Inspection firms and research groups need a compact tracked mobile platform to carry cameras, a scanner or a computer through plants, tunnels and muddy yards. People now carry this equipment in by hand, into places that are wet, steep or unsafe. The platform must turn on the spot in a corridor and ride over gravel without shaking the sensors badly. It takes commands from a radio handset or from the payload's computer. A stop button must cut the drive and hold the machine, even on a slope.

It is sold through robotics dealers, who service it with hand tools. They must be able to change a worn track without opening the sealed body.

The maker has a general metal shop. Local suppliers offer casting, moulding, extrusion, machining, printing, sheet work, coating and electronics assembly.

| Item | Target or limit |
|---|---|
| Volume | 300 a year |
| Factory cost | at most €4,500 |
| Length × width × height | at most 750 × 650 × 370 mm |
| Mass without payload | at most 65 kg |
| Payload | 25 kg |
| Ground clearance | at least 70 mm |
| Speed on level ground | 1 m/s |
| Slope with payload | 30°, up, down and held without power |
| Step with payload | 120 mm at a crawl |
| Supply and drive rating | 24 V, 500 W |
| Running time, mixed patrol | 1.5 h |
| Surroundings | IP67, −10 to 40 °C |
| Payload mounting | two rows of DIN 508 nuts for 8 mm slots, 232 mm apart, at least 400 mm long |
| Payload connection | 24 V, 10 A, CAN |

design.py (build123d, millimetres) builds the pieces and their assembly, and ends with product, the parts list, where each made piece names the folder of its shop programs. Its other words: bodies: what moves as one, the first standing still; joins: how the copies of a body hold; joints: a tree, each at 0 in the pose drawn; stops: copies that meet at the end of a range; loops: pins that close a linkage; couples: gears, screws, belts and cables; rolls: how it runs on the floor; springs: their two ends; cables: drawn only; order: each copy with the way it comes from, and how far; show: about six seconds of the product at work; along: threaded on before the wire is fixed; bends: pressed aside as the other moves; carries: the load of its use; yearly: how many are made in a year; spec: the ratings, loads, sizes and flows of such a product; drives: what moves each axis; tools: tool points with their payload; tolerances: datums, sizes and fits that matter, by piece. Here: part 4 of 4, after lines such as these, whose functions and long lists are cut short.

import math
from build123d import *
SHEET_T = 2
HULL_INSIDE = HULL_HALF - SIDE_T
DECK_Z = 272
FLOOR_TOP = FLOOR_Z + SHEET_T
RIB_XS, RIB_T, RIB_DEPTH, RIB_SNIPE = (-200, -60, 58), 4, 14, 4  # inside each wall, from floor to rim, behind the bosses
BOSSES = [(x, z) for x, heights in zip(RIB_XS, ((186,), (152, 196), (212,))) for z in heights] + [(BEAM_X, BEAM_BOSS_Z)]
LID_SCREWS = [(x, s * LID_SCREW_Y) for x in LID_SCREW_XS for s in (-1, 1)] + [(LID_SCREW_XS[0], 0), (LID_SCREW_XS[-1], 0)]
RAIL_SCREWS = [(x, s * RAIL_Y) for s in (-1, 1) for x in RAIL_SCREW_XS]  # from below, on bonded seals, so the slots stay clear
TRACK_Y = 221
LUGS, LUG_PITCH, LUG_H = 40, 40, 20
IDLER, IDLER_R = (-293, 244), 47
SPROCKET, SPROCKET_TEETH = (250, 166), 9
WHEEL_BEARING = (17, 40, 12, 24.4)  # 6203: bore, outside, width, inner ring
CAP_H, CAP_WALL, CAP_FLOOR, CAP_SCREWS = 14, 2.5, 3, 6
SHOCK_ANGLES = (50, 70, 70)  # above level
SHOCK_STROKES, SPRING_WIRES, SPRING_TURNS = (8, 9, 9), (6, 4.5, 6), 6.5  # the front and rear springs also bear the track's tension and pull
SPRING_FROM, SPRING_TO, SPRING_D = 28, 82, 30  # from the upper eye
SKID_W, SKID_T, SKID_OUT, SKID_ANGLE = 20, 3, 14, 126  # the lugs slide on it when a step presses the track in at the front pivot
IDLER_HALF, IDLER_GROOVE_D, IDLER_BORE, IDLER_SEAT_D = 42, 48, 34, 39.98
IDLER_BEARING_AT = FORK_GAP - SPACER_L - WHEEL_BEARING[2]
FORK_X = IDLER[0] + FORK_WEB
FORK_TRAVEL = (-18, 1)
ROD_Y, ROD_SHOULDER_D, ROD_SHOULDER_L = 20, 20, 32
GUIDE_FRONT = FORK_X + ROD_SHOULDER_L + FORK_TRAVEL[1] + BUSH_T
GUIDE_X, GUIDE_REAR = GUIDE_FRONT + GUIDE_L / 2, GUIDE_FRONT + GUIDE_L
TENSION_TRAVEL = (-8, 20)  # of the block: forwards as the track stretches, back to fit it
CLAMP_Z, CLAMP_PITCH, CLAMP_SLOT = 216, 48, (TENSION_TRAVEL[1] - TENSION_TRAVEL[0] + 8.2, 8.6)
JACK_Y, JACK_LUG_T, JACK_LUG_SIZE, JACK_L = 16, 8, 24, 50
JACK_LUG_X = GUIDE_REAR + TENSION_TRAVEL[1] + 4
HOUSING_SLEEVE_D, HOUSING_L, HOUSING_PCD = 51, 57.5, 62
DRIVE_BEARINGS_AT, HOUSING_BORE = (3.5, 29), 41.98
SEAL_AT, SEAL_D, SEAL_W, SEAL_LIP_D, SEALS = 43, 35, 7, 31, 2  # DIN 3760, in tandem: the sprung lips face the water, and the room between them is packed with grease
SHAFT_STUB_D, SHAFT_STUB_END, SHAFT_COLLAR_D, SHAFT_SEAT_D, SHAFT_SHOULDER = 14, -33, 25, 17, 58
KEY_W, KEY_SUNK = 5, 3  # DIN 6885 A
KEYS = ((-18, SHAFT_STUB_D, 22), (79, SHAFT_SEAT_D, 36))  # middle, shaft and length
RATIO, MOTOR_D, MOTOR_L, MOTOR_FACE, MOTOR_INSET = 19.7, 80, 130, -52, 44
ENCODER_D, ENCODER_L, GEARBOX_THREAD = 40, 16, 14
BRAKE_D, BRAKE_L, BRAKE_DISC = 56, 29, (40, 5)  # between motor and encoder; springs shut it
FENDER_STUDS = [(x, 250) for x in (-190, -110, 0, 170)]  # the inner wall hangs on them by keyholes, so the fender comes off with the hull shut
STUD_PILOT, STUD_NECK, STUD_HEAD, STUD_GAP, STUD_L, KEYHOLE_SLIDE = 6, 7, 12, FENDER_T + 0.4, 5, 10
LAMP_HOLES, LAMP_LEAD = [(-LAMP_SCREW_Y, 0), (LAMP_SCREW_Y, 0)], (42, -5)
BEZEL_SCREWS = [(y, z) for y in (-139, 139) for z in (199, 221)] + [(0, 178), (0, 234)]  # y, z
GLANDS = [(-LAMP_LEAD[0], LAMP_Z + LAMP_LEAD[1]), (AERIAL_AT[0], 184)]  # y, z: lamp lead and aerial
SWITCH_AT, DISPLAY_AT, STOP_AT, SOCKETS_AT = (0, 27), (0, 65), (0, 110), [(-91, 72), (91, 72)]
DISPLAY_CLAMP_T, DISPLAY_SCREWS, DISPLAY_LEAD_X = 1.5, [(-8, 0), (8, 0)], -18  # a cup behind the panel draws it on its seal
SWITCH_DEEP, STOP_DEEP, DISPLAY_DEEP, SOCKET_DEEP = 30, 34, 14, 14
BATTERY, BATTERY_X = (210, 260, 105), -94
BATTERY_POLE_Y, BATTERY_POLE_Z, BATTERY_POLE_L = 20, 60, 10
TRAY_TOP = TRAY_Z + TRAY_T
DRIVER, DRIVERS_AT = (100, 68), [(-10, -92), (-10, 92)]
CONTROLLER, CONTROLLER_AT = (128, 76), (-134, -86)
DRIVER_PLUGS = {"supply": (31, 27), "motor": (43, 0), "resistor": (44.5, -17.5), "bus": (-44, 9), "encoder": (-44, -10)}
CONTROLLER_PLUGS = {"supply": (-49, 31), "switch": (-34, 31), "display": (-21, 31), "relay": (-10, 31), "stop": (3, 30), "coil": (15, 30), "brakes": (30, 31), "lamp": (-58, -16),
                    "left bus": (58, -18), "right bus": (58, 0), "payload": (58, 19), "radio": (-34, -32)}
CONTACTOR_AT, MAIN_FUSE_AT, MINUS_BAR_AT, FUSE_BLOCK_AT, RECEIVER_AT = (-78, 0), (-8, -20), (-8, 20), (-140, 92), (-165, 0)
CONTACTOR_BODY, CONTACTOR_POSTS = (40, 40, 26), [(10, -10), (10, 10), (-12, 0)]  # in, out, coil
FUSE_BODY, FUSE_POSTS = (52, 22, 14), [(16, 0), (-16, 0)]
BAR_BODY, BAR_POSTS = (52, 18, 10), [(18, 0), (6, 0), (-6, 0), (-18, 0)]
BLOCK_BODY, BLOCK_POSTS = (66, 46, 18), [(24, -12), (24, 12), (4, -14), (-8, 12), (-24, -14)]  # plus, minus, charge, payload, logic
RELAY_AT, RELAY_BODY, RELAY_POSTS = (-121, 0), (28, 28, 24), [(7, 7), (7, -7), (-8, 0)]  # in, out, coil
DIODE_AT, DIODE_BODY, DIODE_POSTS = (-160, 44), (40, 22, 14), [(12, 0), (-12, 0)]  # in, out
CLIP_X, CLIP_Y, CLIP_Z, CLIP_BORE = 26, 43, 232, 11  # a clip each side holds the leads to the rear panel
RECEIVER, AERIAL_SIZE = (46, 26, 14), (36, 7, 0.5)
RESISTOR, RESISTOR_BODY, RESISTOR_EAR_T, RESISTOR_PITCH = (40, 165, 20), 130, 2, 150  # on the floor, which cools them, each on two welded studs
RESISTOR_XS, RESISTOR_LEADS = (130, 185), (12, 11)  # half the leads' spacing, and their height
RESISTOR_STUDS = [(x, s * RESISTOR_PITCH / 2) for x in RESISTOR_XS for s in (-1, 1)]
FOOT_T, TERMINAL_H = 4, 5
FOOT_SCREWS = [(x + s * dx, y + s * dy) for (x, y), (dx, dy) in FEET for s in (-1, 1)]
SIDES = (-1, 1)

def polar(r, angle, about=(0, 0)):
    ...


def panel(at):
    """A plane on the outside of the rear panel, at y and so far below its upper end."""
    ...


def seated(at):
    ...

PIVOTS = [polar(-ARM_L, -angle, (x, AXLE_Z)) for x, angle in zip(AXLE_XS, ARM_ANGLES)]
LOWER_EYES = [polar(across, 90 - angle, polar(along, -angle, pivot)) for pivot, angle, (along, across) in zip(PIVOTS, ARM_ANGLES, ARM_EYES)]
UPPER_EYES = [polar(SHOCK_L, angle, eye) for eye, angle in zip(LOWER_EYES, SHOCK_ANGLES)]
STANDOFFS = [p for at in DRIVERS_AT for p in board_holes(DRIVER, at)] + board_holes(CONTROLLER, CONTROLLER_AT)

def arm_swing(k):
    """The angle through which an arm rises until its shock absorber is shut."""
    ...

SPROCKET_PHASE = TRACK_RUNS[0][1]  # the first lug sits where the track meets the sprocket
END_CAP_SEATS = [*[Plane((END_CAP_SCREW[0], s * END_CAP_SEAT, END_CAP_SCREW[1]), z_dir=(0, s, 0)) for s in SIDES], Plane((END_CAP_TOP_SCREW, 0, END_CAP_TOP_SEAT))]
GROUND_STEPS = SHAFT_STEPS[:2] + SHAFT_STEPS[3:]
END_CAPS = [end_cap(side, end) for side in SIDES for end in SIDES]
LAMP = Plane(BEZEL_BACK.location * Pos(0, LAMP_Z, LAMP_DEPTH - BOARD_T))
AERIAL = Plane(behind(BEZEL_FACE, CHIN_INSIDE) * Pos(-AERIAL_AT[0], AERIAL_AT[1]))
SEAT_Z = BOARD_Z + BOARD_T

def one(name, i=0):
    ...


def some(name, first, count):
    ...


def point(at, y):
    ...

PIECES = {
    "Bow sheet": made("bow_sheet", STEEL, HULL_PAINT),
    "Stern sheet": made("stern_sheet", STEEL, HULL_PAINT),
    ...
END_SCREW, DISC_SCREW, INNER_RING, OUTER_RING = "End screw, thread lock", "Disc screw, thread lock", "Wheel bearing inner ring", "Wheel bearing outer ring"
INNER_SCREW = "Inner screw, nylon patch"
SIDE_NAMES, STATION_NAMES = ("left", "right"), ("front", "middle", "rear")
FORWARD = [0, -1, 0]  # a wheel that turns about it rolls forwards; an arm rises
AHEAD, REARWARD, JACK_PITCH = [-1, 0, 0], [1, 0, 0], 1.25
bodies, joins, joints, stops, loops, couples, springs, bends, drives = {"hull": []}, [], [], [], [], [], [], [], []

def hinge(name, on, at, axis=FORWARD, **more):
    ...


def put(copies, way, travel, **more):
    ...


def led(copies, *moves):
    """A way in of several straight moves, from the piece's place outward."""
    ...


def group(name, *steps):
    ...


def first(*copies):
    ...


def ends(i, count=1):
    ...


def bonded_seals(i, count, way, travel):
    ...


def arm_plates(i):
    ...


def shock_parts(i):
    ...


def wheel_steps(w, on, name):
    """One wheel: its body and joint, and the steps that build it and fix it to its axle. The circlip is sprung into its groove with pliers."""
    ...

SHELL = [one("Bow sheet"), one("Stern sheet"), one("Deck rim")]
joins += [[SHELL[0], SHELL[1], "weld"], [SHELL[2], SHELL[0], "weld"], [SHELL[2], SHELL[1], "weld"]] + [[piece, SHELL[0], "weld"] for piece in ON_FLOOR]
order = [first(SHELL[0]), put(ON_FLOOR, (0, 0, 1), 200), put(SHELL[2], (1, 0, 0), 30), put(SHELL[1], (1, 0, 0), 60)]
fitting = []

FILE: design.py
for n, (side, hand) in enumerate(zip(SIDES, SIDE_NAMES)):
    out, back, y = (0, side, 0), (0, -side, 0), side * TRACK_Y
    wall, carrier, track = one("Hull side", n), one("Carrier", n), one("Rubber track", n)
    bosses = some("Hull boss", n * len(BOSSES), len(BOSSES)) + some("Fender stud", n * len(FENDER_STUDS), len(FENDER_STUDS))
    ribs = some("Hull rib", n * len(RIB_XS), len(RIB_XS))
    joins += [[wall, sheet, "weld"] for sheet in (*SHELL, one("Floor beam"))] + [[boss, wall, "weld"] for boss in bosses] + [[rib, sheet, "weld"] for rib in ribs for sheet in (wall, SHELL[0], SHELL[2])]
    order += [put(ribs, out, 30), put(wall, out, 30), put(bosses, out, 10)]
    fitting += [put([one("Membrane vent", n), one("Vent seal", n)], out, 15), led(one("Gland nut", 2 + n), (0, -side * 40, 0), (0, 0, 80))]

    # Drive: the housing's two bearings carry the track's pull, the gearbox only torque.
    shaft, housing, sprocket = one("Drive shaft", n), one("Drive housing", n), one("Sprocket", n)
    inners, outers, discs = (some(piece, 2 * n, 2) for piece in ("Drive bearing inner ring", "Drive bearing outer ring", "Sprocket disc"))
    keys, shim, seals = [one("Key", n), one("Sprocket key", n)], one("Shim ring", n), some("Shaft seal", SEALS * n, SEALS)
    unit = [one(piece, n) for piece in ("Gearbox case", "Gearbox output", "Motor stator", "Motor rotor", "Brake disc", "Motor brake", "Encoder")]
    washer, screw = ends(28 + n)
    cap_screws = some("Cap screw", CAP_SCREWS * (6 + n), CAP_SCREWS)
    driven, rotor = f"{hand} sprocket", f"{hand} rotor"
    bodies[driven] = [shaft, sprocket, shim, unit[1], one("Sprocket cap", n), *inners, *keys, *discs, *washer, *screw, *cap_screws, *some(DISC_SCREW, 6 * n, 6)]
    bodies[rotor] = unit[3:5]
    hinge(driven, "hull", point(SPROCKET, y))
    hinge(rotor, "hull", point((SPROCKET[0] + MOTOR_FACE, SPROCKET[1]), side * (HULL_INSIDE - MOTOR_INSET)), [side, 0, 0])
    couples.append({"follows": rotor, "drive": driven, "ratio": RATIO, "between": [unit[3], unit[1]], "unit": True})
    # 250 W at 2,500 rpm gives 17 N m through the gearbox, and the driver's 30 A limit 39; lightly loaded it reaches 3,300 rpm, which is 1 m/s.
    # The brake holds 19.7 N m at the sprocket; a slope of 30 degrees with the payload asks 12.
    drives.append({"joint": driven, "by": [unit[2], unit[3]], "rated": 17, "peak": 39, "speed": 1000, "brake": True})
    joins += [[piece, shaft, "press"] for piece in (*inners, sprocket)] + [[piece, housing, "press"] for piece in (*seals, *outers)]
    key_way = point(polar(1, SPROCKET_PHASE), 0)
    fitting += [
        group(f"{hand} shaft", first(shaft), put([inners[0], outers[0]], back, 50), put([inners[1], outers[1]], out, 60), put(keys[0], key_way, 10)),
        group(f"{hand} housing", first(housing), put(f"@{hand} shaft", back, 100), *[put(seal, out, 60) for seal in seals], put(shim, out, 50), put(keys[1], key_way, 10), put(one("Housing O-ring", n), back, 40)),
        led(unit, (0, -side * 24, 0), (-85, 0, 0), (0, 0, 160)), put(some("Motor screw, thread lock", 2 * n, 2), out, 15),
        put(f"@{hand} housing", out, 45), *bonded_seals(4 * n, 4, out, 50), put(some("Housing screw, thread lock", 4 * n, 4), out, 50),
        # The sprocket covers the housing's screws, so it is pressed on after them, against an anvil in the gearbox's hollow output; no bearing takes that force.
        group(driven, first(sprocket), put(discs[0], back, 10), put(some(DISC_SCREW, 6 * n, 3), back, 30)),
        put("@" + driven, out, 85), put(washer, out, 25), put(screw, out, 40)]
    # What stands outside the lugs goes on after the track.
    outside = [put(discs[1], out, 30), put(some(DISC_SCREW, 6 * n + 3, 3), out, 30), put(one("Sprocket cap", n), out, 15), put(cap_screws, out, 20)]

    # Track frame: a welded carrier with three trailing arms and a pair of return rollers.
    welded = [*some("Pivot boss", 3 * n, 3), one("Roller axle", n), one("Jack lug", n), *some("Skirt post", 2 * n, 2)]
    skid, nuts = one("Track skid", n), some("Clamp nut", 2 * n, 2)
    joins += [[piece, carrier, "weld"] for piece in (*welded, skid, *nuts)] + [[skid, welded[0], "weld"]]
    frame = [first(carrier), put(welded, out, 50), put(nuts, back, 10), put(skid, point(polar(1, SKID_ANGLE + 90), 0), 20)]
    for k, place in enumerate(STATION_NAMES):
        i, name = 3 * n + k, f"{hand} {place}"
        arm, damper, rod = f"{name} arm", f"{name} shock", f"{name} shock rod"
        plates, bushes, spacers = arm_plates(i), some("Pivot bush", 2 * i, 2), some("Spacer", 2 * i, 2)
        washers, screws = ends(16 + 2 * i, 2)
        parts = shock_parts(i)
        down = point(polar(-1, SHOCK_ANGLES[k]), 0)
        bodies[arm] = [*plates, *spacers, *washers, *screws, *ends(2 * i, 2)[0], *ends(2 * i, 2)[1], *some(INNER_RING, 2 * i, 2), one("Shock nut", 6 + i),
                       *[one(piece, i) for piece in ("Pivot pin", "Wheel axle", "Lower shock pin", "Washer")]]
        bodies[damper], bodies[rod] = parts[::2], parts[1::2]
        bends.append([parts[3], parts[0]])
        joins += [[bush, one("Pivot boss", i), "press"] for bush in bushes]
        hinge(arm, "hull", point(PIVOTS[k], y), range=[0, arm_swing(k)], holds_by="load")  # the ground lifts it, and its spring puts it back on its stop
        hinge(damper, "hull", point(UPPER_EYES[k], y), range=[-6, 6])
        joints.append({"name": rod, "type": "slide", "on": damper, "moves": rod, "at": point(LOWER_EYES[k], y), "axis": down, "range": [-SHOCK_STROKES[k], 0]})
        loops.append({"between": [rod, arm], "at": point(LOWER_EYES[k], y), "axis": FORWARD})
        stops += [{"joint": arm, "at": end, "between": parts[:2]} for end in (0, arm_swing(k))]
        springs.append({"copy": parts[2], **{key: [body, point(polar(-along, SHOCK_ANGLES[k], UPPER_EYES[k]), y)] for key, body, along in (("from", damper, SPRING_FROM), ("to", rod, SPRING_TO))}})
        frame += [put(bushes[0], back, 15), put(bushes[1], out, 15), led(parts, Vector(down) * 20, Vector(out) * 40), put(one("Upper shock pin", i), out, 30), put(one("Shock nut", i), back, 15),
                  put(one("Pivot pin", i), out, 45), put(plates[0], back, 10), put(washers[0], back, 10), put(screws[0], back, 20), put(one("Wheel axle", i), out, 30),
                  put(plates[1], out, 30), put(washers[1], out, 10), put(screws[1], out, 20),
                  put(one("Lower shock pin", i), out, 60), put(one("Washer", i), back, 15), put(one("Shock nut", 6 + i), back, 15),
                  put(spacers[0], back, 25), *wheel_steps(2 * i, arm, f"{name} inner wheel"), put(spacers[1], out, 25)]
        outside += [*wheel_steps(2 * i + 1, arm, f"{name} outer wheel"), put(one("Hub cap", i), out, 10), put(some("Cap screw", CAP_SCREWS * i, CAP_SCREWS), out, 20)]
        bodies[f"{name} outer wheel"] += [one("Hub cap", i), *some("Cap screw", CAP_SCREWS * i, CAP_SCREWS)]
    frame += wheel_steps(12 + 2 * n, "hull", f"{hand} inner roller")
    outside += wheel_steps(13 + 2 * n, "hull", f"{hand} outer roller")

    # Tensioner: the jack screw pushes the guide block forwards until the fork is 1 from its back stop, and two bolts clamp it.
    # The screw's joint only backs it off, with its jam nut; with that nut run back it also follows the block to the slots' front end
    guide, fork, idler, jack = f"{hand} guide", f"{hand} fork", f"{hand} idler", f"{hand} jack screw"
    inners, outers, spacers, nuts = some(INNER_RING, 16 + 2 * n, 2), some(OUTER_RING, 16 + 2 * n, 2), some("Spacer", 12 + 2 * n, 2), some("Flange nut", 2 * n, 2)
    guide_block, bushes, rods, coils = one("Guide block", n), some("Pivot bush", 12 + 4 * n, 4), some("Guide rod", 2 * n, 2), some("Idler spring", 2 * n, 2)
    bolts, (washers, screws) = some("Clamp bolt, thread lock", 2 * n, 2), ends(30 + 4 * n, 4)
    backed_off = 360 * TENSION_TRAVEL[1] / JACK_PITCH
    bodies[guide] = [guide_block, *bushes]
    bodies[fork] = [one("Idler fork", n), one("Idler sleeve", n), one("Idler axle", n), *inners, *spacers, *nuts, *rods, *coils, *washers, *screws]
    bodies[idler], bodies[jack] = [one("Idler", n), *outers], [one("Jack screw", n), one("Jam nut", n)]
    joins += [[bush, guide_block, "press"] for bush in bushes] + [[outer, one("Idler", n), "press"] for outer in outers]
    joints += [
        {"name": jack, "type": "screw", "on": "hull", "moves": jack, "at": point((JACK_LUG_X, CLAMP_Z), side * (TRACK_Y + JACK_Y)), "axis": REARWARD, "pitch": JACK_PITCH, "range": [0, backed_off]},
        {"name": guide, "type": "slide", "on": "hull", "moves": guide, "at": point((GUIDE_X, CLAMP_Z), y), "axis": REARWARD, "range": list(TENSION_TRAVEL), "after": {jack: backed_off},
         "holds_by": [one("Washer", 6 + 2 * n), guide_block]},
        {"name": fork, "type": "slide", "on": guide, "moves": fork, "at": point((GUIDE_X, IDLER[1]), y), "axis": REARWARD, "range": list(FORK_TRAVEL), "holds_by": "load"}]
    stops += [{"joint": guide, "at": end, "between": [guide_block, bolts[0]]} for end in TENSION_TRAVEL]
    stops += [{"joint": fork, "at": end, "between": pair} for end, pair in zip(FORK_TRAVEL, ([washers[1], bushes[1]], [rods[0], bushes[0]]))]
    springs += [{"copy": coil, **{key: [body, point((x, IDLER[1]), y + side * s * ROD_Y)] for key, body, x in (("from", fork, FORK_X), ("to", guide, GUIDE_FRONT))}} for coil, s in zip(coils, SIDES)]
    hinge(idler, fork, point(IDLER, y))
    couples.append({"follows": idler, "drive": driven, "between": [one("Idler", n), sprocket], "belt": track})
    frame += [group(jack, first(one("Jack screw", n)), put(one("Jam nut", n), AHEAD, 45)), put("@" + jack, REARWARD, 40)]
    # The idler is built into its fork and guide on the bench, laid in the loose track, and both are slid on from the side.
    fitting += [
        group(f"{hand} frame", *frame), put(f"@{hand} frame", out, 130), put(some("Carrier screw, thread lock", n * len(BOSSES), len(BOSSES)), out, 25),
        group(idler, first(one("Idler", n)), put([inners[0], outers[0]], back, 30), put(one("Idler sleeve", n), out, 90), put([inners[1], outers[1]], out, 30), put(spacers[0], back, 15), put(spacers[1], out, 15)),
        group(guide, first(guide_block), put(bushes[::2], AHEAD, 15), put(bushes[1::2], REARWARD, 15)),
        group(fork, first(one("Idler fork", n)), put(rods, REARWARD, 10), put(washers[::2], AHEAD, 10), put(screws[::2], AHEAD, 20), put(coils, REARWARD, 160), put("@" + guide, REARWARD, 130),
              put(washers[1::2], REARWARD, 10), put(screws[1::2], REARWARD, 20), put("@" + idler, AHEAD, 90), put(one("Idler axle", n), out, 125), put(nuts[0], back, 15), put(nuts[1], out, 15)),
        group(f"{hand} track", first(track), led("@" + fork, (80, 0, -30), (0, side * 130, 0))),
        put(f"@{hand} track", out, 140), put(some("Washer", 6 + 2 * n, 2), out, 10), put(bolts, out, 45), *outside]

    # Fender with its caps and trim.
    fender, trim = one(f"{hand.title()} fender"), one("Edge trim", n)
    joins += [[trim, fender, "clamp"]]  # the trim's own channel grips the edge
    cover = [first(fender), {"put": [trim], "in_place": "opened"}]
    for c, end in enumerate(SIDES, 2 * n):
        ways = [Plane(END_CAPS[c] * seat.location).z_dir for seat in END_CAP_SEATS]
        joins += [[nut, fender, "press"] for nut in some("Fender nut", 3 * c, 3)]
        cover += [*[put(one("Fender nut", 3 * c + k), -way, 5) for k, way in enumerate(ways)], put(one("Fender cap", c), (end, 0, 0), 60),
                  *[put(one("Fender cap screw, nylon patch", 3 * c + k), way, 12) for k, way in enumerate(ways)]]
    fitting += [group(f"{hand} fender", *cover), led(f"@{hand} fender", (KEYHOLE_SLIDE, 0, 0), (0, side * (STUD_L + 0.5), 0), (0, 0, 240)), put(some("Skirt screw, thread lock", 2 * n, 2), out, 12)]

# Brake resistors, rear panel and light bar.
PANEL_OUT, LAMP_IN, ABOVE = list(panel(STOP_AT).z_dir), (1, 0, 0), (0, 0, 1)
PANEL_IN = [-v for v in PANEL_OUT]
for name, button, at, travel in (("power button", "Power button", SWITCH_AT, 2.5), ("stop button", "Emergency stop button", STOP_AT, 4)):
    bodies[name] = [one(button)]
    joints.append({"name": name, "type": "slide", "on": "hull", "moves": name, "at": list(seated(at).origin), "axis": PANEL_IN, "range": [0, travel]})  # both latch, and the stop is twisted to let go
joins += [[one("Lens"), one("Bezel"), "glue"], [one("Aerial"), one("Bezel"), "glue"]]
joins += [[insert, one("Bezel"), "press"] for insert in some("Bezel insert", 0, len(BEZEL_SCREWS))]  # melted in; drawn at the size of their catalogue's hole, without the knurl that stands over it
joins += [[nut, SHELL[1], "press"] for nut in some("Socket nut", 0, 8)]
joins += [[stud, SHELL[1], "weld"] for stud in some("Weld stud", 0, len(RESISTOR_STUDS))]
order[3:4] = [group("stern", first(SHELL[1]), put(some("Socket nut", 0, 8), PANEL_IN, 5), put(some("Weld stud", 0, len(RESISTOR_STUDS)), ABOVE, 10)), put("@stern", (1, 0, 0), 60)]
order += [
    put(some("Brake resistor", 0, 2), ABOVE, 200), put(some("Resistor nut", 0, len(RESISTOR_STUDS)), ABOVE, 200),
    put([one("Battery display"), one("Display screen"), one("Display seal")], PANEL_OUT, 20), led(one("Display clamp"), Vector(PANEL_IN) * 20, (-90, 0, 0), (0, 0, 130)),
    *[led(screw, Vector(PANEL_IN) * 12, (-90, 0, 0), (0, 0, 130)) for screw in some("Display screw, nylon patch", 0, 2)],
    put([one("Power switch"), one("Power button"), one("Power switch seal")], PANEL_OUT, 40), led(one("Power switch nut"), Vector(PANEL_IN) * 32, (-50, 0, 0), (0, 0, 80)),
    put([one("Emergency stop switch"), one("Emergency stop button"), one("Emergency stop seal")], PANEL_OUT, 40), led(one("Emergency stop nut"), Vector(PANEL_IN) * 36, (-100, 0, 0), (0, 0, 150)),
    put([one("Charge socket"), one("Charge socket insert"), one("Charge socket seal")], PANEL_OUT, 20),
    put([one("Panel socket"), one("Socket insert"), one("Socket seal")], PANEL_OUT, 20), put(some("Socket screw, thread lock", 0, 8), PANEL_OUT, 15),
    led(some("Cable gland", 0, 2), (90, 0, 0), (0, 0, 110)), put(some("Gland nut", 0, 2), (-1, 0, 0), 10),
    group("light bar", first(one("Bezel")), put(some("Bezel insert", 0, len(BEZEL_SCREWS)), LAMP_IN, 10), put(one("Lens"), LAMP_IN, 30), put(one("Lamp board"), LAMP_IN, 20),
          put(some("Lamp screw", 0, 2), LAMP_IN, 20), put(one("Aerial"), LAMP_IN, 20)),
    put(one("Bezel gasket"), (-1, 0, 0), 20), put(some("Bezel gasket stop", 0, len(BEZEL_SCREWS)), (-1, 0, 0), 10), put("@light bar", (-1, 0, 0), 20),
    *[led(some(INNER_SCREW, 2 * n, 2), (80, 0, 0), (0, sideways, 0), (0, 0, 110)) for n, sideways in enumerate((15, -15, 15))], *fitting]

# Battery, electronics, lid and rails.
TRAY_COPY = one("Electronics tray")
joins += [[standoff, TRAY_COPY, "press"] for standoff in some("Standoff", 0, len(STANDOFFS)) + some("Tray nut", 0, len(FOOT_SCREWS))]
joins += [[piece, TRAY_COPY, "glue"] for piece in (one("Radio receiver"), *some("Battery pad", 0, 2), *some("Thermal pad", 0, 2), *some("Harness clip", 0, 2))]  # self-adhesive
joins += [[one("Rail cap", i), one("Payload rail", i // 2), "press"] for i in range(4)]

order += [
    put(one("Battery"), ABOVE, 200),
    group("electronics", first(TRAY_COPY), put(some("Standoff", 0, len(STANDOFFS)) + some("Tray nut", 0, len(FOOT_SCREWS)), (0, 0, -1), 12),
          put(some("Battery pad", 0, 2), (0, 0, -1), 10), put(some("Thermal pad", 0, 2) + some("Harness clip", 0, 2), ABOVE, 10),
          put([*some("Motor driver board", 0, 2), one("Controller board")], ABOVE, 10), put(some("Board screw, nylon patch", 0, len(STANDOFFS)), ABOVE, 10),
          put([one(piece) for piece in ("Contactor", "Main fuse", "Minus bar", "Fuse block", "Payload relay", "Charge diode", "Radio receiver")], ABOVE, 10), put(some(INNER_SCREW, len(BEZEL_SCREWS), len(FOOT_SCREWS)), ABOVE, 14)),
    put("@electronics", ABOVE, 90), put(some("Tray screw, thread lock", 0, 4), ABOVE, 15),
    group("lid", first(one("Deck lid")), put(some("Payload rail", 0, 2), ABOVE, 20), *bonded_seals(8 + len(LID_SCREWS), len(RAIL_SCREWS), (0, 0, -1), 10),
          put(some("Rail screw, thread lock", 0, len(RAIL_SCREWS)), (0, 0, -1), 15), put(some("Rail cap", 0, 4)[::2], AHEAD, 15), put(some("Rail cap", 0, 4)[1::2], REARWARD, 15)),
    led(one("Lid gasket"), (0, 0, 15), (580, 0, 0)), put(some("Lid gasket stop", 0, len(LID_SCREWS)), ABOVE, 15), led("@lid", (0, 0, 15), (580, 0, 0)),
    *bonded_seals(8, len(LID_SCREWS), ABOVE, 25), put(some("Lid screw, thread lock", 0, len(LID_SCREWS)), ABOVE, 30)]


def cable(d, colour, *corners):
    """A lead through these corners, each rounded to a little over three diameters."""
    corners, radius = [Vector(*c) for c in corners], 3.3 * d
    ways = [(b - a).normalized() for a, b in zip(corners, corners[1:])]
    through = [(corners[0], ways[0])]
    for corner, before, after in zip(corners[1:], ways, ways[1:]):
        setback = radius * math.tan(math.radians(before.get_angle(after)) / 2)
        through += [(corner - before * setback, before), (corner + after * setback, after)]
    through.append((corners[-1], ways[-1]))
    return {"d": d, "finish": f"{colour} rubber", "through": [["hull", [round(v, 2) for v in at], [round(v, 4) for v in way]] for at, way in through]}


def rise(terminal, z):
    return [terminal, (*terminal[:2], z)]


def arch(d, colour, a, b, z):
    return cable(d, colour, *rise(a, z), *rise(b, z)[::-1])


def terminal(at, body, post):
    return at[0] + post[0], at[1] + post[1], TRAY_TOP + body[2] + TERMINAL_H


def plug(at, place, dx=0, dy=0):
    return at[0] + place[0] + dx, at[1] + place[1] + dy, SEAT_Z


def to_panel(at, deep, lead, dy=0):
    plane = seated((at[0] + dy, at[1]))
    return [tuple(plane.offset(-deep - lead).origin), tuple(plane.offset(-deep).origin)]


def through_clip(side, dy, dz):
    """A lead's corners from ahead of the clip, through it, to between the motors."""
    return [(x, side * y + dy, CLIP_Z + dz) for x, y in ((-70, CLIP_Y), (CLIP_X + 14, CLIP_Y), (72, 30), (105, 30))]


RELAY_IN, RELAY_OUT, RELAY_COIL = (terminal(RELAY_AT, RELAY_BODY, post) for post in RELAY_POSTS)
CONTACTOR_IN, CONTACTOR_OUT, COIL = (terminal(CONTACTOR_AT, CONTACTOR_BODY, post) for post in CONTACTOR_POSTS)
FUSE_IN, FUSE_OUT = (terminal(MAIN_FUSE_AT, FUSE_BODY, post) for post in FUSE_POSTS)
MINUS = [terminal(MINUS_BAR_AT, BAR_BODY, post) for post in BAR_POSTS]
BLOCK_PLUS, BLOCK_MINUS, CHARGE, PAYLOAD, LOGIC = (terminal(FUSE_BLOCK_AT, BLOCK_BODY, post) for post in BLOCK_POSTS)
DIODE_IN, DIODE_OUT = (terminal(DIODE_AT, DIODE_BODY, post) for post in DIODE_POSTS)
PLUGS = {name: plug(CONTROLLER_AT, place) for name, place in CONTROLLER_PLUGS.items()}
POLE_X, POLE_Z = BATTERY_X + BATTERY[0] / 2 + BATTERY_POLE_L, FLOOR_TOP + SHEET_T + BATTERY_POLE_Z
XT60_HALF_PITCH, XT30_HALF_PITCH, LOOM_Z, POWER_Z = 3.6, 2.5, 238, 252
RECEIVER_Z = TRAY_TOP + RECEIVER[2]

# Supply rails
#   battery, 24 V (20 to 29.2), 30 Ah: through the 50 A main fuse to the contactor and the fuse block.
#   drive rail, 24 V, 26 A rated: from the contactor to both motor drivers, whose bridges feed one brushed motor each (13 A rated, 30 A peak, tripped by a comparator at 40).
#   charge, 29.2 V, 10 A: from its rear socket through a diode, which keeps the socket dead, and a 15 A fuse.
#   payload, 24 V, 10 A: from its 15 A fuse, on silicone leads of 1.5 mm2, through a relay, which the power switch closes, to its rear socket; that also has a CAN bus of its own from the controller.
#   logic, 24 V, 3 A fuse: through the power switch to the controller, the battery display and the relay's coil.
#   stop rail, 24 V, 1 A: from the logic rail through one NC contact of the stop button to the contactor's coil, both brakes (0.38 A each) and the precharge; the controller switches coil and brakes.
#     The stop button, the power switch or a lost battery thus cuts the drive rail and shuts the brakes. The other NC contact tells the controller, which stays alive.
#   precharge, 24 ohm, 1.2 A for 0.1 s: through the bus leads to each driver. The controller closes the contactor once both report a full rail, and not if they had it before (a welded contact).
#   12 V, 1 A: from the controller's converter to the lamp board; each driver makes its own 12 V for its gates.
#   5 V from the controller to the radio receiver; 3.3 V on each board, and from each driver to its motor's encoder and thermistor, by which it lowers the current of a hot motor.
#   CAN, 500 kbit/s: from the controller to both drivers, which terminate it.
#   Braking charges the battery. When that refuses (full, or under 0 C), each driver's chopper switches its brake resistor on at 31.2 V and off at 30.4: 350 W, against 320 from a motor at most.
#     The drivers add up the resistors' heat, and lower the speed on a long descent. At 33 V (an open resistor) the bridges let go and the brakes shut.
#   Grey, yellow and blue leads have two to five cores, and the aerial's is coaxial. The plugs of stop, coil and brakes fit no other socket.
#   The two bus leads have unlike plugs at the controller, and the left one is too short to reach the right driver.
cables = [
    *[cable(5, colour, (POLE_X, s * BATTERY_POLE_Y, POLE_Z), (POLE_X + 32, s * BATTERY_POLE_Y, POLE_Z), (POLE_X + 32, s * BATTERY_POLE_Y, 242), *rise(end, 242)[::-1])
      for s, colour, end in ((-1, "red", FUSE_IN), (1, "black", MINUS[0]))],
    arch(5, "red", FUSE_OUT, CONTACTOR_IN, 247), arch(4, "red", FUSE_OUT, BLOCK_PLUS, 258), arch(4, "black", MINUS[3], BLOCK_MINUS, 245),
    arch(4, "grey", LOGIC, PLUGS["supply"], LOOM_Z), arch(3, "grey", PLUGS["coil"], COIL, 245),
    *[arch(1.3, colour, plug(CONTROLLER_AT, CONTROLLER_PLUGS["radio"], d), (RECEIVER_AT[0] + 10 + d, RECEIVER_AT[1], RECEIVER_Z), 230) for colour, d in (("black", -2.5), ("red", 0), ("white", 2.5))],
    arch(3, "grey", PLUGS["relay"], RELAY_COIL, POWER_Z), arch(3, "red", PAYLOAD, RELAY_IN, 258),
    cable(3.5, "grey", *rise(PLUGS["switch"], 238), (-146, -CLIP_Y, 238), *through_clip(-1, 0, 3.2), *to_panel(SWITCH_AT, SWITCH_DEEP, 25)),
    *[cable(3, "yellow", *rise(plug(CONTROLLER_AT, CONTROLLER_PLUGS["stop"], -d), CLIP_Z), (-116, d - CLIP_Y, CLIP_Z), *through_clip(-1, d, 0), *to_panel(STOP_AT, STOP_DEEP, 25, d)) for d in (-2.5, 2.5)],
    *[cable(1.8, colour, *rise(plug(CONTROLLER_AT, CONTROLLER_PLUGS["display"], -d), 224), (-143, d - CLIP_Y, 224), *through_clip(-1, d, -3.2)[:-1], (85, d - 32, CLIP_Z - 6), (130, d - 38, CLIP_Z - 6), *to_panel(DISPLAY_AT, DISPLAY_DEEP, 30, d + DISPLAY_LEAD_X))
      for d, colour in ((1.25, "red"), (-1.25, "black"))],
    arch(5.5, "grey", DIODE_OUT, CHARGE, 245), cable(5.5, "grey", *rise(DIODE_IN, 240), *through_clip(1, 0, 2.5), (195, SOCKETS_AT[0][0], 245), *to_panel(SOCKETS_AT[0], SOCKET_DEEP, 16)),
    *[cable(3, colour, *rise(start, z), *through_clip(1, dy, dz), (195, SOCKETS_AT[1][0] + 1.2 * dy, 226), *to_panel(SOCKETS_AT[1], SOCKET_DEEP, 12, 1.2 * dy))
      for colour, start, z, dy, dz in (("red", RELAY_OUT, 242, -3.5, -1), ("black", BLOCK_MINUS, 234, 3.5, -1))],
    cable(3, "blue", *rise(PLUGS["payload"], 251), (-102, 10, 251), (-90, CLIP_Y, 228), *through_clip(1, 0, -3.4), (195, SOCKETS_AT[1][0], 222), *to_panel(SOCKETS_AT[1], SOCKET_DEEP, 12)),
    cable(4, "grey", *rise(PLUGS["lamp"], 236), (-232, GLANDS[0][0], 236), (-248, *GLANDS[0]), tuple((LAMP * Pos(*LAMP_LEAD)).position)),
    cable(3, "black", *rise((RECEIVER_AT[0] - 15, RECEIVER_AT[1], RECEIVER_Z), 228), (-225, GLANDS[1][0], 228), (-248, *GLANDS[1]), tuple(AERIAL.offset(AERIAL_SIZE[2]).origin)),
]
for n, (side, at) in enumerate(zip(SIDES, DRIVERS_AT)):
    axis_y, tail = HULL_INSIDE - MOTOR_INSET, SPROCKET[0] + MOTOR_FACE - MOTOR_L
    brake_x, encoder_x = tail - BRAKE_L / 3, tail - BRAKE_L - ENCODER_L / 2
    cables += [arch(4, "red", CONTACTOR_OUT, plug(at, DRIVER_PLUGS["supply"], -XT60_HALF_PITCH), POWER_Z), arch(4, "black", MINUS[1 + n], plug(at, DRIVER_PLUGS["supply"], XT60_HALF_PITCH), 246),
               arch(4, "blue", PLUGS[f"{SIDE_NAMES[n]} bus"], plug(at, DRIVER_PLUGS["bus"]), 228 + 22 * n),
               cable(3.5, "grey", *rise(plug(at, DRIVER_PLUGS["encoder"]), 234), (52, side * 50, 234), (52, side * 50, SPROCKET[1]), (encoder_x, side * 66, SPROCKET[1]),
                     (encoder_x, side * (axis_y - ENCODER_D / 2 - 4), SPROCKET[1])),
               cable(3, "yellow", *rise(plug(CONTROLLER_AT, CONTROLLER_PLUGS["brakes"], 2.5 * side), 240), (-45, side * 55, 240), (brake_x, side * 55, 240), (brake_x, side * 55, SPROCKET[1]),
                     (brake_x, side * (axis_y - BRAKE_D / 2 - 4), SPROCKET[1]))]
    for s, colour in zip(SIDES, ("red", "black")):
        x = tail + 18 + s * side * XT60_HALF_PITCH
        cables.append(cable(4, colour, *rise(plug(at, DRIVER_PLUGS["motor"], 0, s * XT60_HALF_PITCH), 246), (x, side * 40, 246), (x, side * 40, SPROCKET[1]), (x, side * (axis_y - MOTOR_D / 2 - 5), SPROCKET[1])))
        x, y, z = RESISTOR_XS[n] + s * side * RESISTOR_LEADS[0], side * RESISTOR_BODY / 2, FLOOR_TOP + RESISTOR_LEADS[1]
        cables.append(cable(3, "white", *rise(plug(at, DRIVER_PLUGS["resistor"], 0, s * XT30_HALF_PITCH), 255), (x, y - side * 9, 255), (x, y - side * 9, z + 21), (x, y + side * 13, z + 21), (x, y + side * 13, z), (x, y, z)))

TURN_TRAVEL = SPROCKET_TEETH * LUG_PITCH
ARMS = [f"{hand} {place} arm" for hand in SIDE_NAMES for place in STATION_NAMES]

product = {
    "name": "Compact tracked mobile robot platform",
    "yearly": 300,
    "pieces": PIECES,
    "bodies": bodies,
    "joins": joins,
    "joints": joints,
    "stops": stops,
    "loops": loops,
    "couples": couples,
    "springs": springs,
    "bends": bends,
    "drives": drives,
    "tools": [{"on": one("Deck lid"), "at": [0, 0, DECK_Z], "payload_kg": 25}],  # the payload is bolted to both rails
    "rolls": {"along": [-1, 0, 0], "wheels": []},
    "carries": [{"on": some("Payload rail", 0, 2), "newtons": 250}],
    "tolerances": {
        "Drive housing": {"general": "ISO 2768-mK", "datums": [[HOUSING_PCD / 2, 10, 0], [HOUSING_BORE / 2, 0, DRIVE_BEARINGS_AT[0]]],
                          "features": [{"at": [HOUSING_BORE / 2, 0, DRIVE_BEARINGS_AT[1]], "size": "H7", "ra": 1.6}, {"at": [SEAL_D / 2, 0, SEAL_AT + SEAL_W / 2], "size": "H8", "ra": 1.6}]},  # DIN 3760
        "Drive shaft": {"general": "ISO 2768-mK", "features": [{"at": [-d / 2, 0, (start + end) / 2], "size": "h6", "ra": 0.4} for d, start, end in GROUND_STEPS]
                        + [{"at": [d / 2 - KEY_SUNK / 2, s * KEY_W / 2, z], "place": 0.015} for z, d, _ in KEYS for s in SIDES]},
        "Sprocket": {"general": "ISO 2768-mK", "features": [{"at": [-SHAFT_SEAT_D / 2, 0, 0], "size": "H7"}] + [{"at": [SHAFT_SEAT_D / 2 + 1, s * KEY_W / 2, 0], "place": 0.015} for s in SIDES]},
        "Idler": {"general": "ISO 2768-mK", "features": [{"at": [IDLER_SEAT_D / 2, 0, s * (IDLER_BEARING_AT + WHEEL_BEARING[2] / 2)], "size": "JS7"} for s in SIDES]},  # this is 40 N7, for outer rings that turn under their load
    },
    "cables": cables,
    "order": order,
    "show": [
        {"move": {"power button": 2.5}, "seconds": 0.3},
        {"light": True, "seconds": 0.4},
        {"move": {"roll": 2 * TURN_TRAVEL, "left sprocket": 720, "right sprocket": 720}, "seconds": 1.6, "steady": True},
        *[{"move": {arm: arm_swing(k) * (k == place) for arm, k in zip(ARMS, [0, 1, 2] * 2)}, "seconds": 0.4} for place in range(4)],
        {"move": {"left sprocket": 900, "right sprocket": 540}, "seconds": 0.8, "steady": True},
        {"move": {"roll": 0, "left sprocket": 180, "right sprocket": -180}, "seconds": 1.6, "steady": True},
    ],
    "spec": {"size": [690, 570, 335], "grams": 56000, "volts": 24, "watts": 500, "ip": 67, "run_hours": 1.5, "use": "vehicle, outdoor", "celsius": [-10, 40]},
}
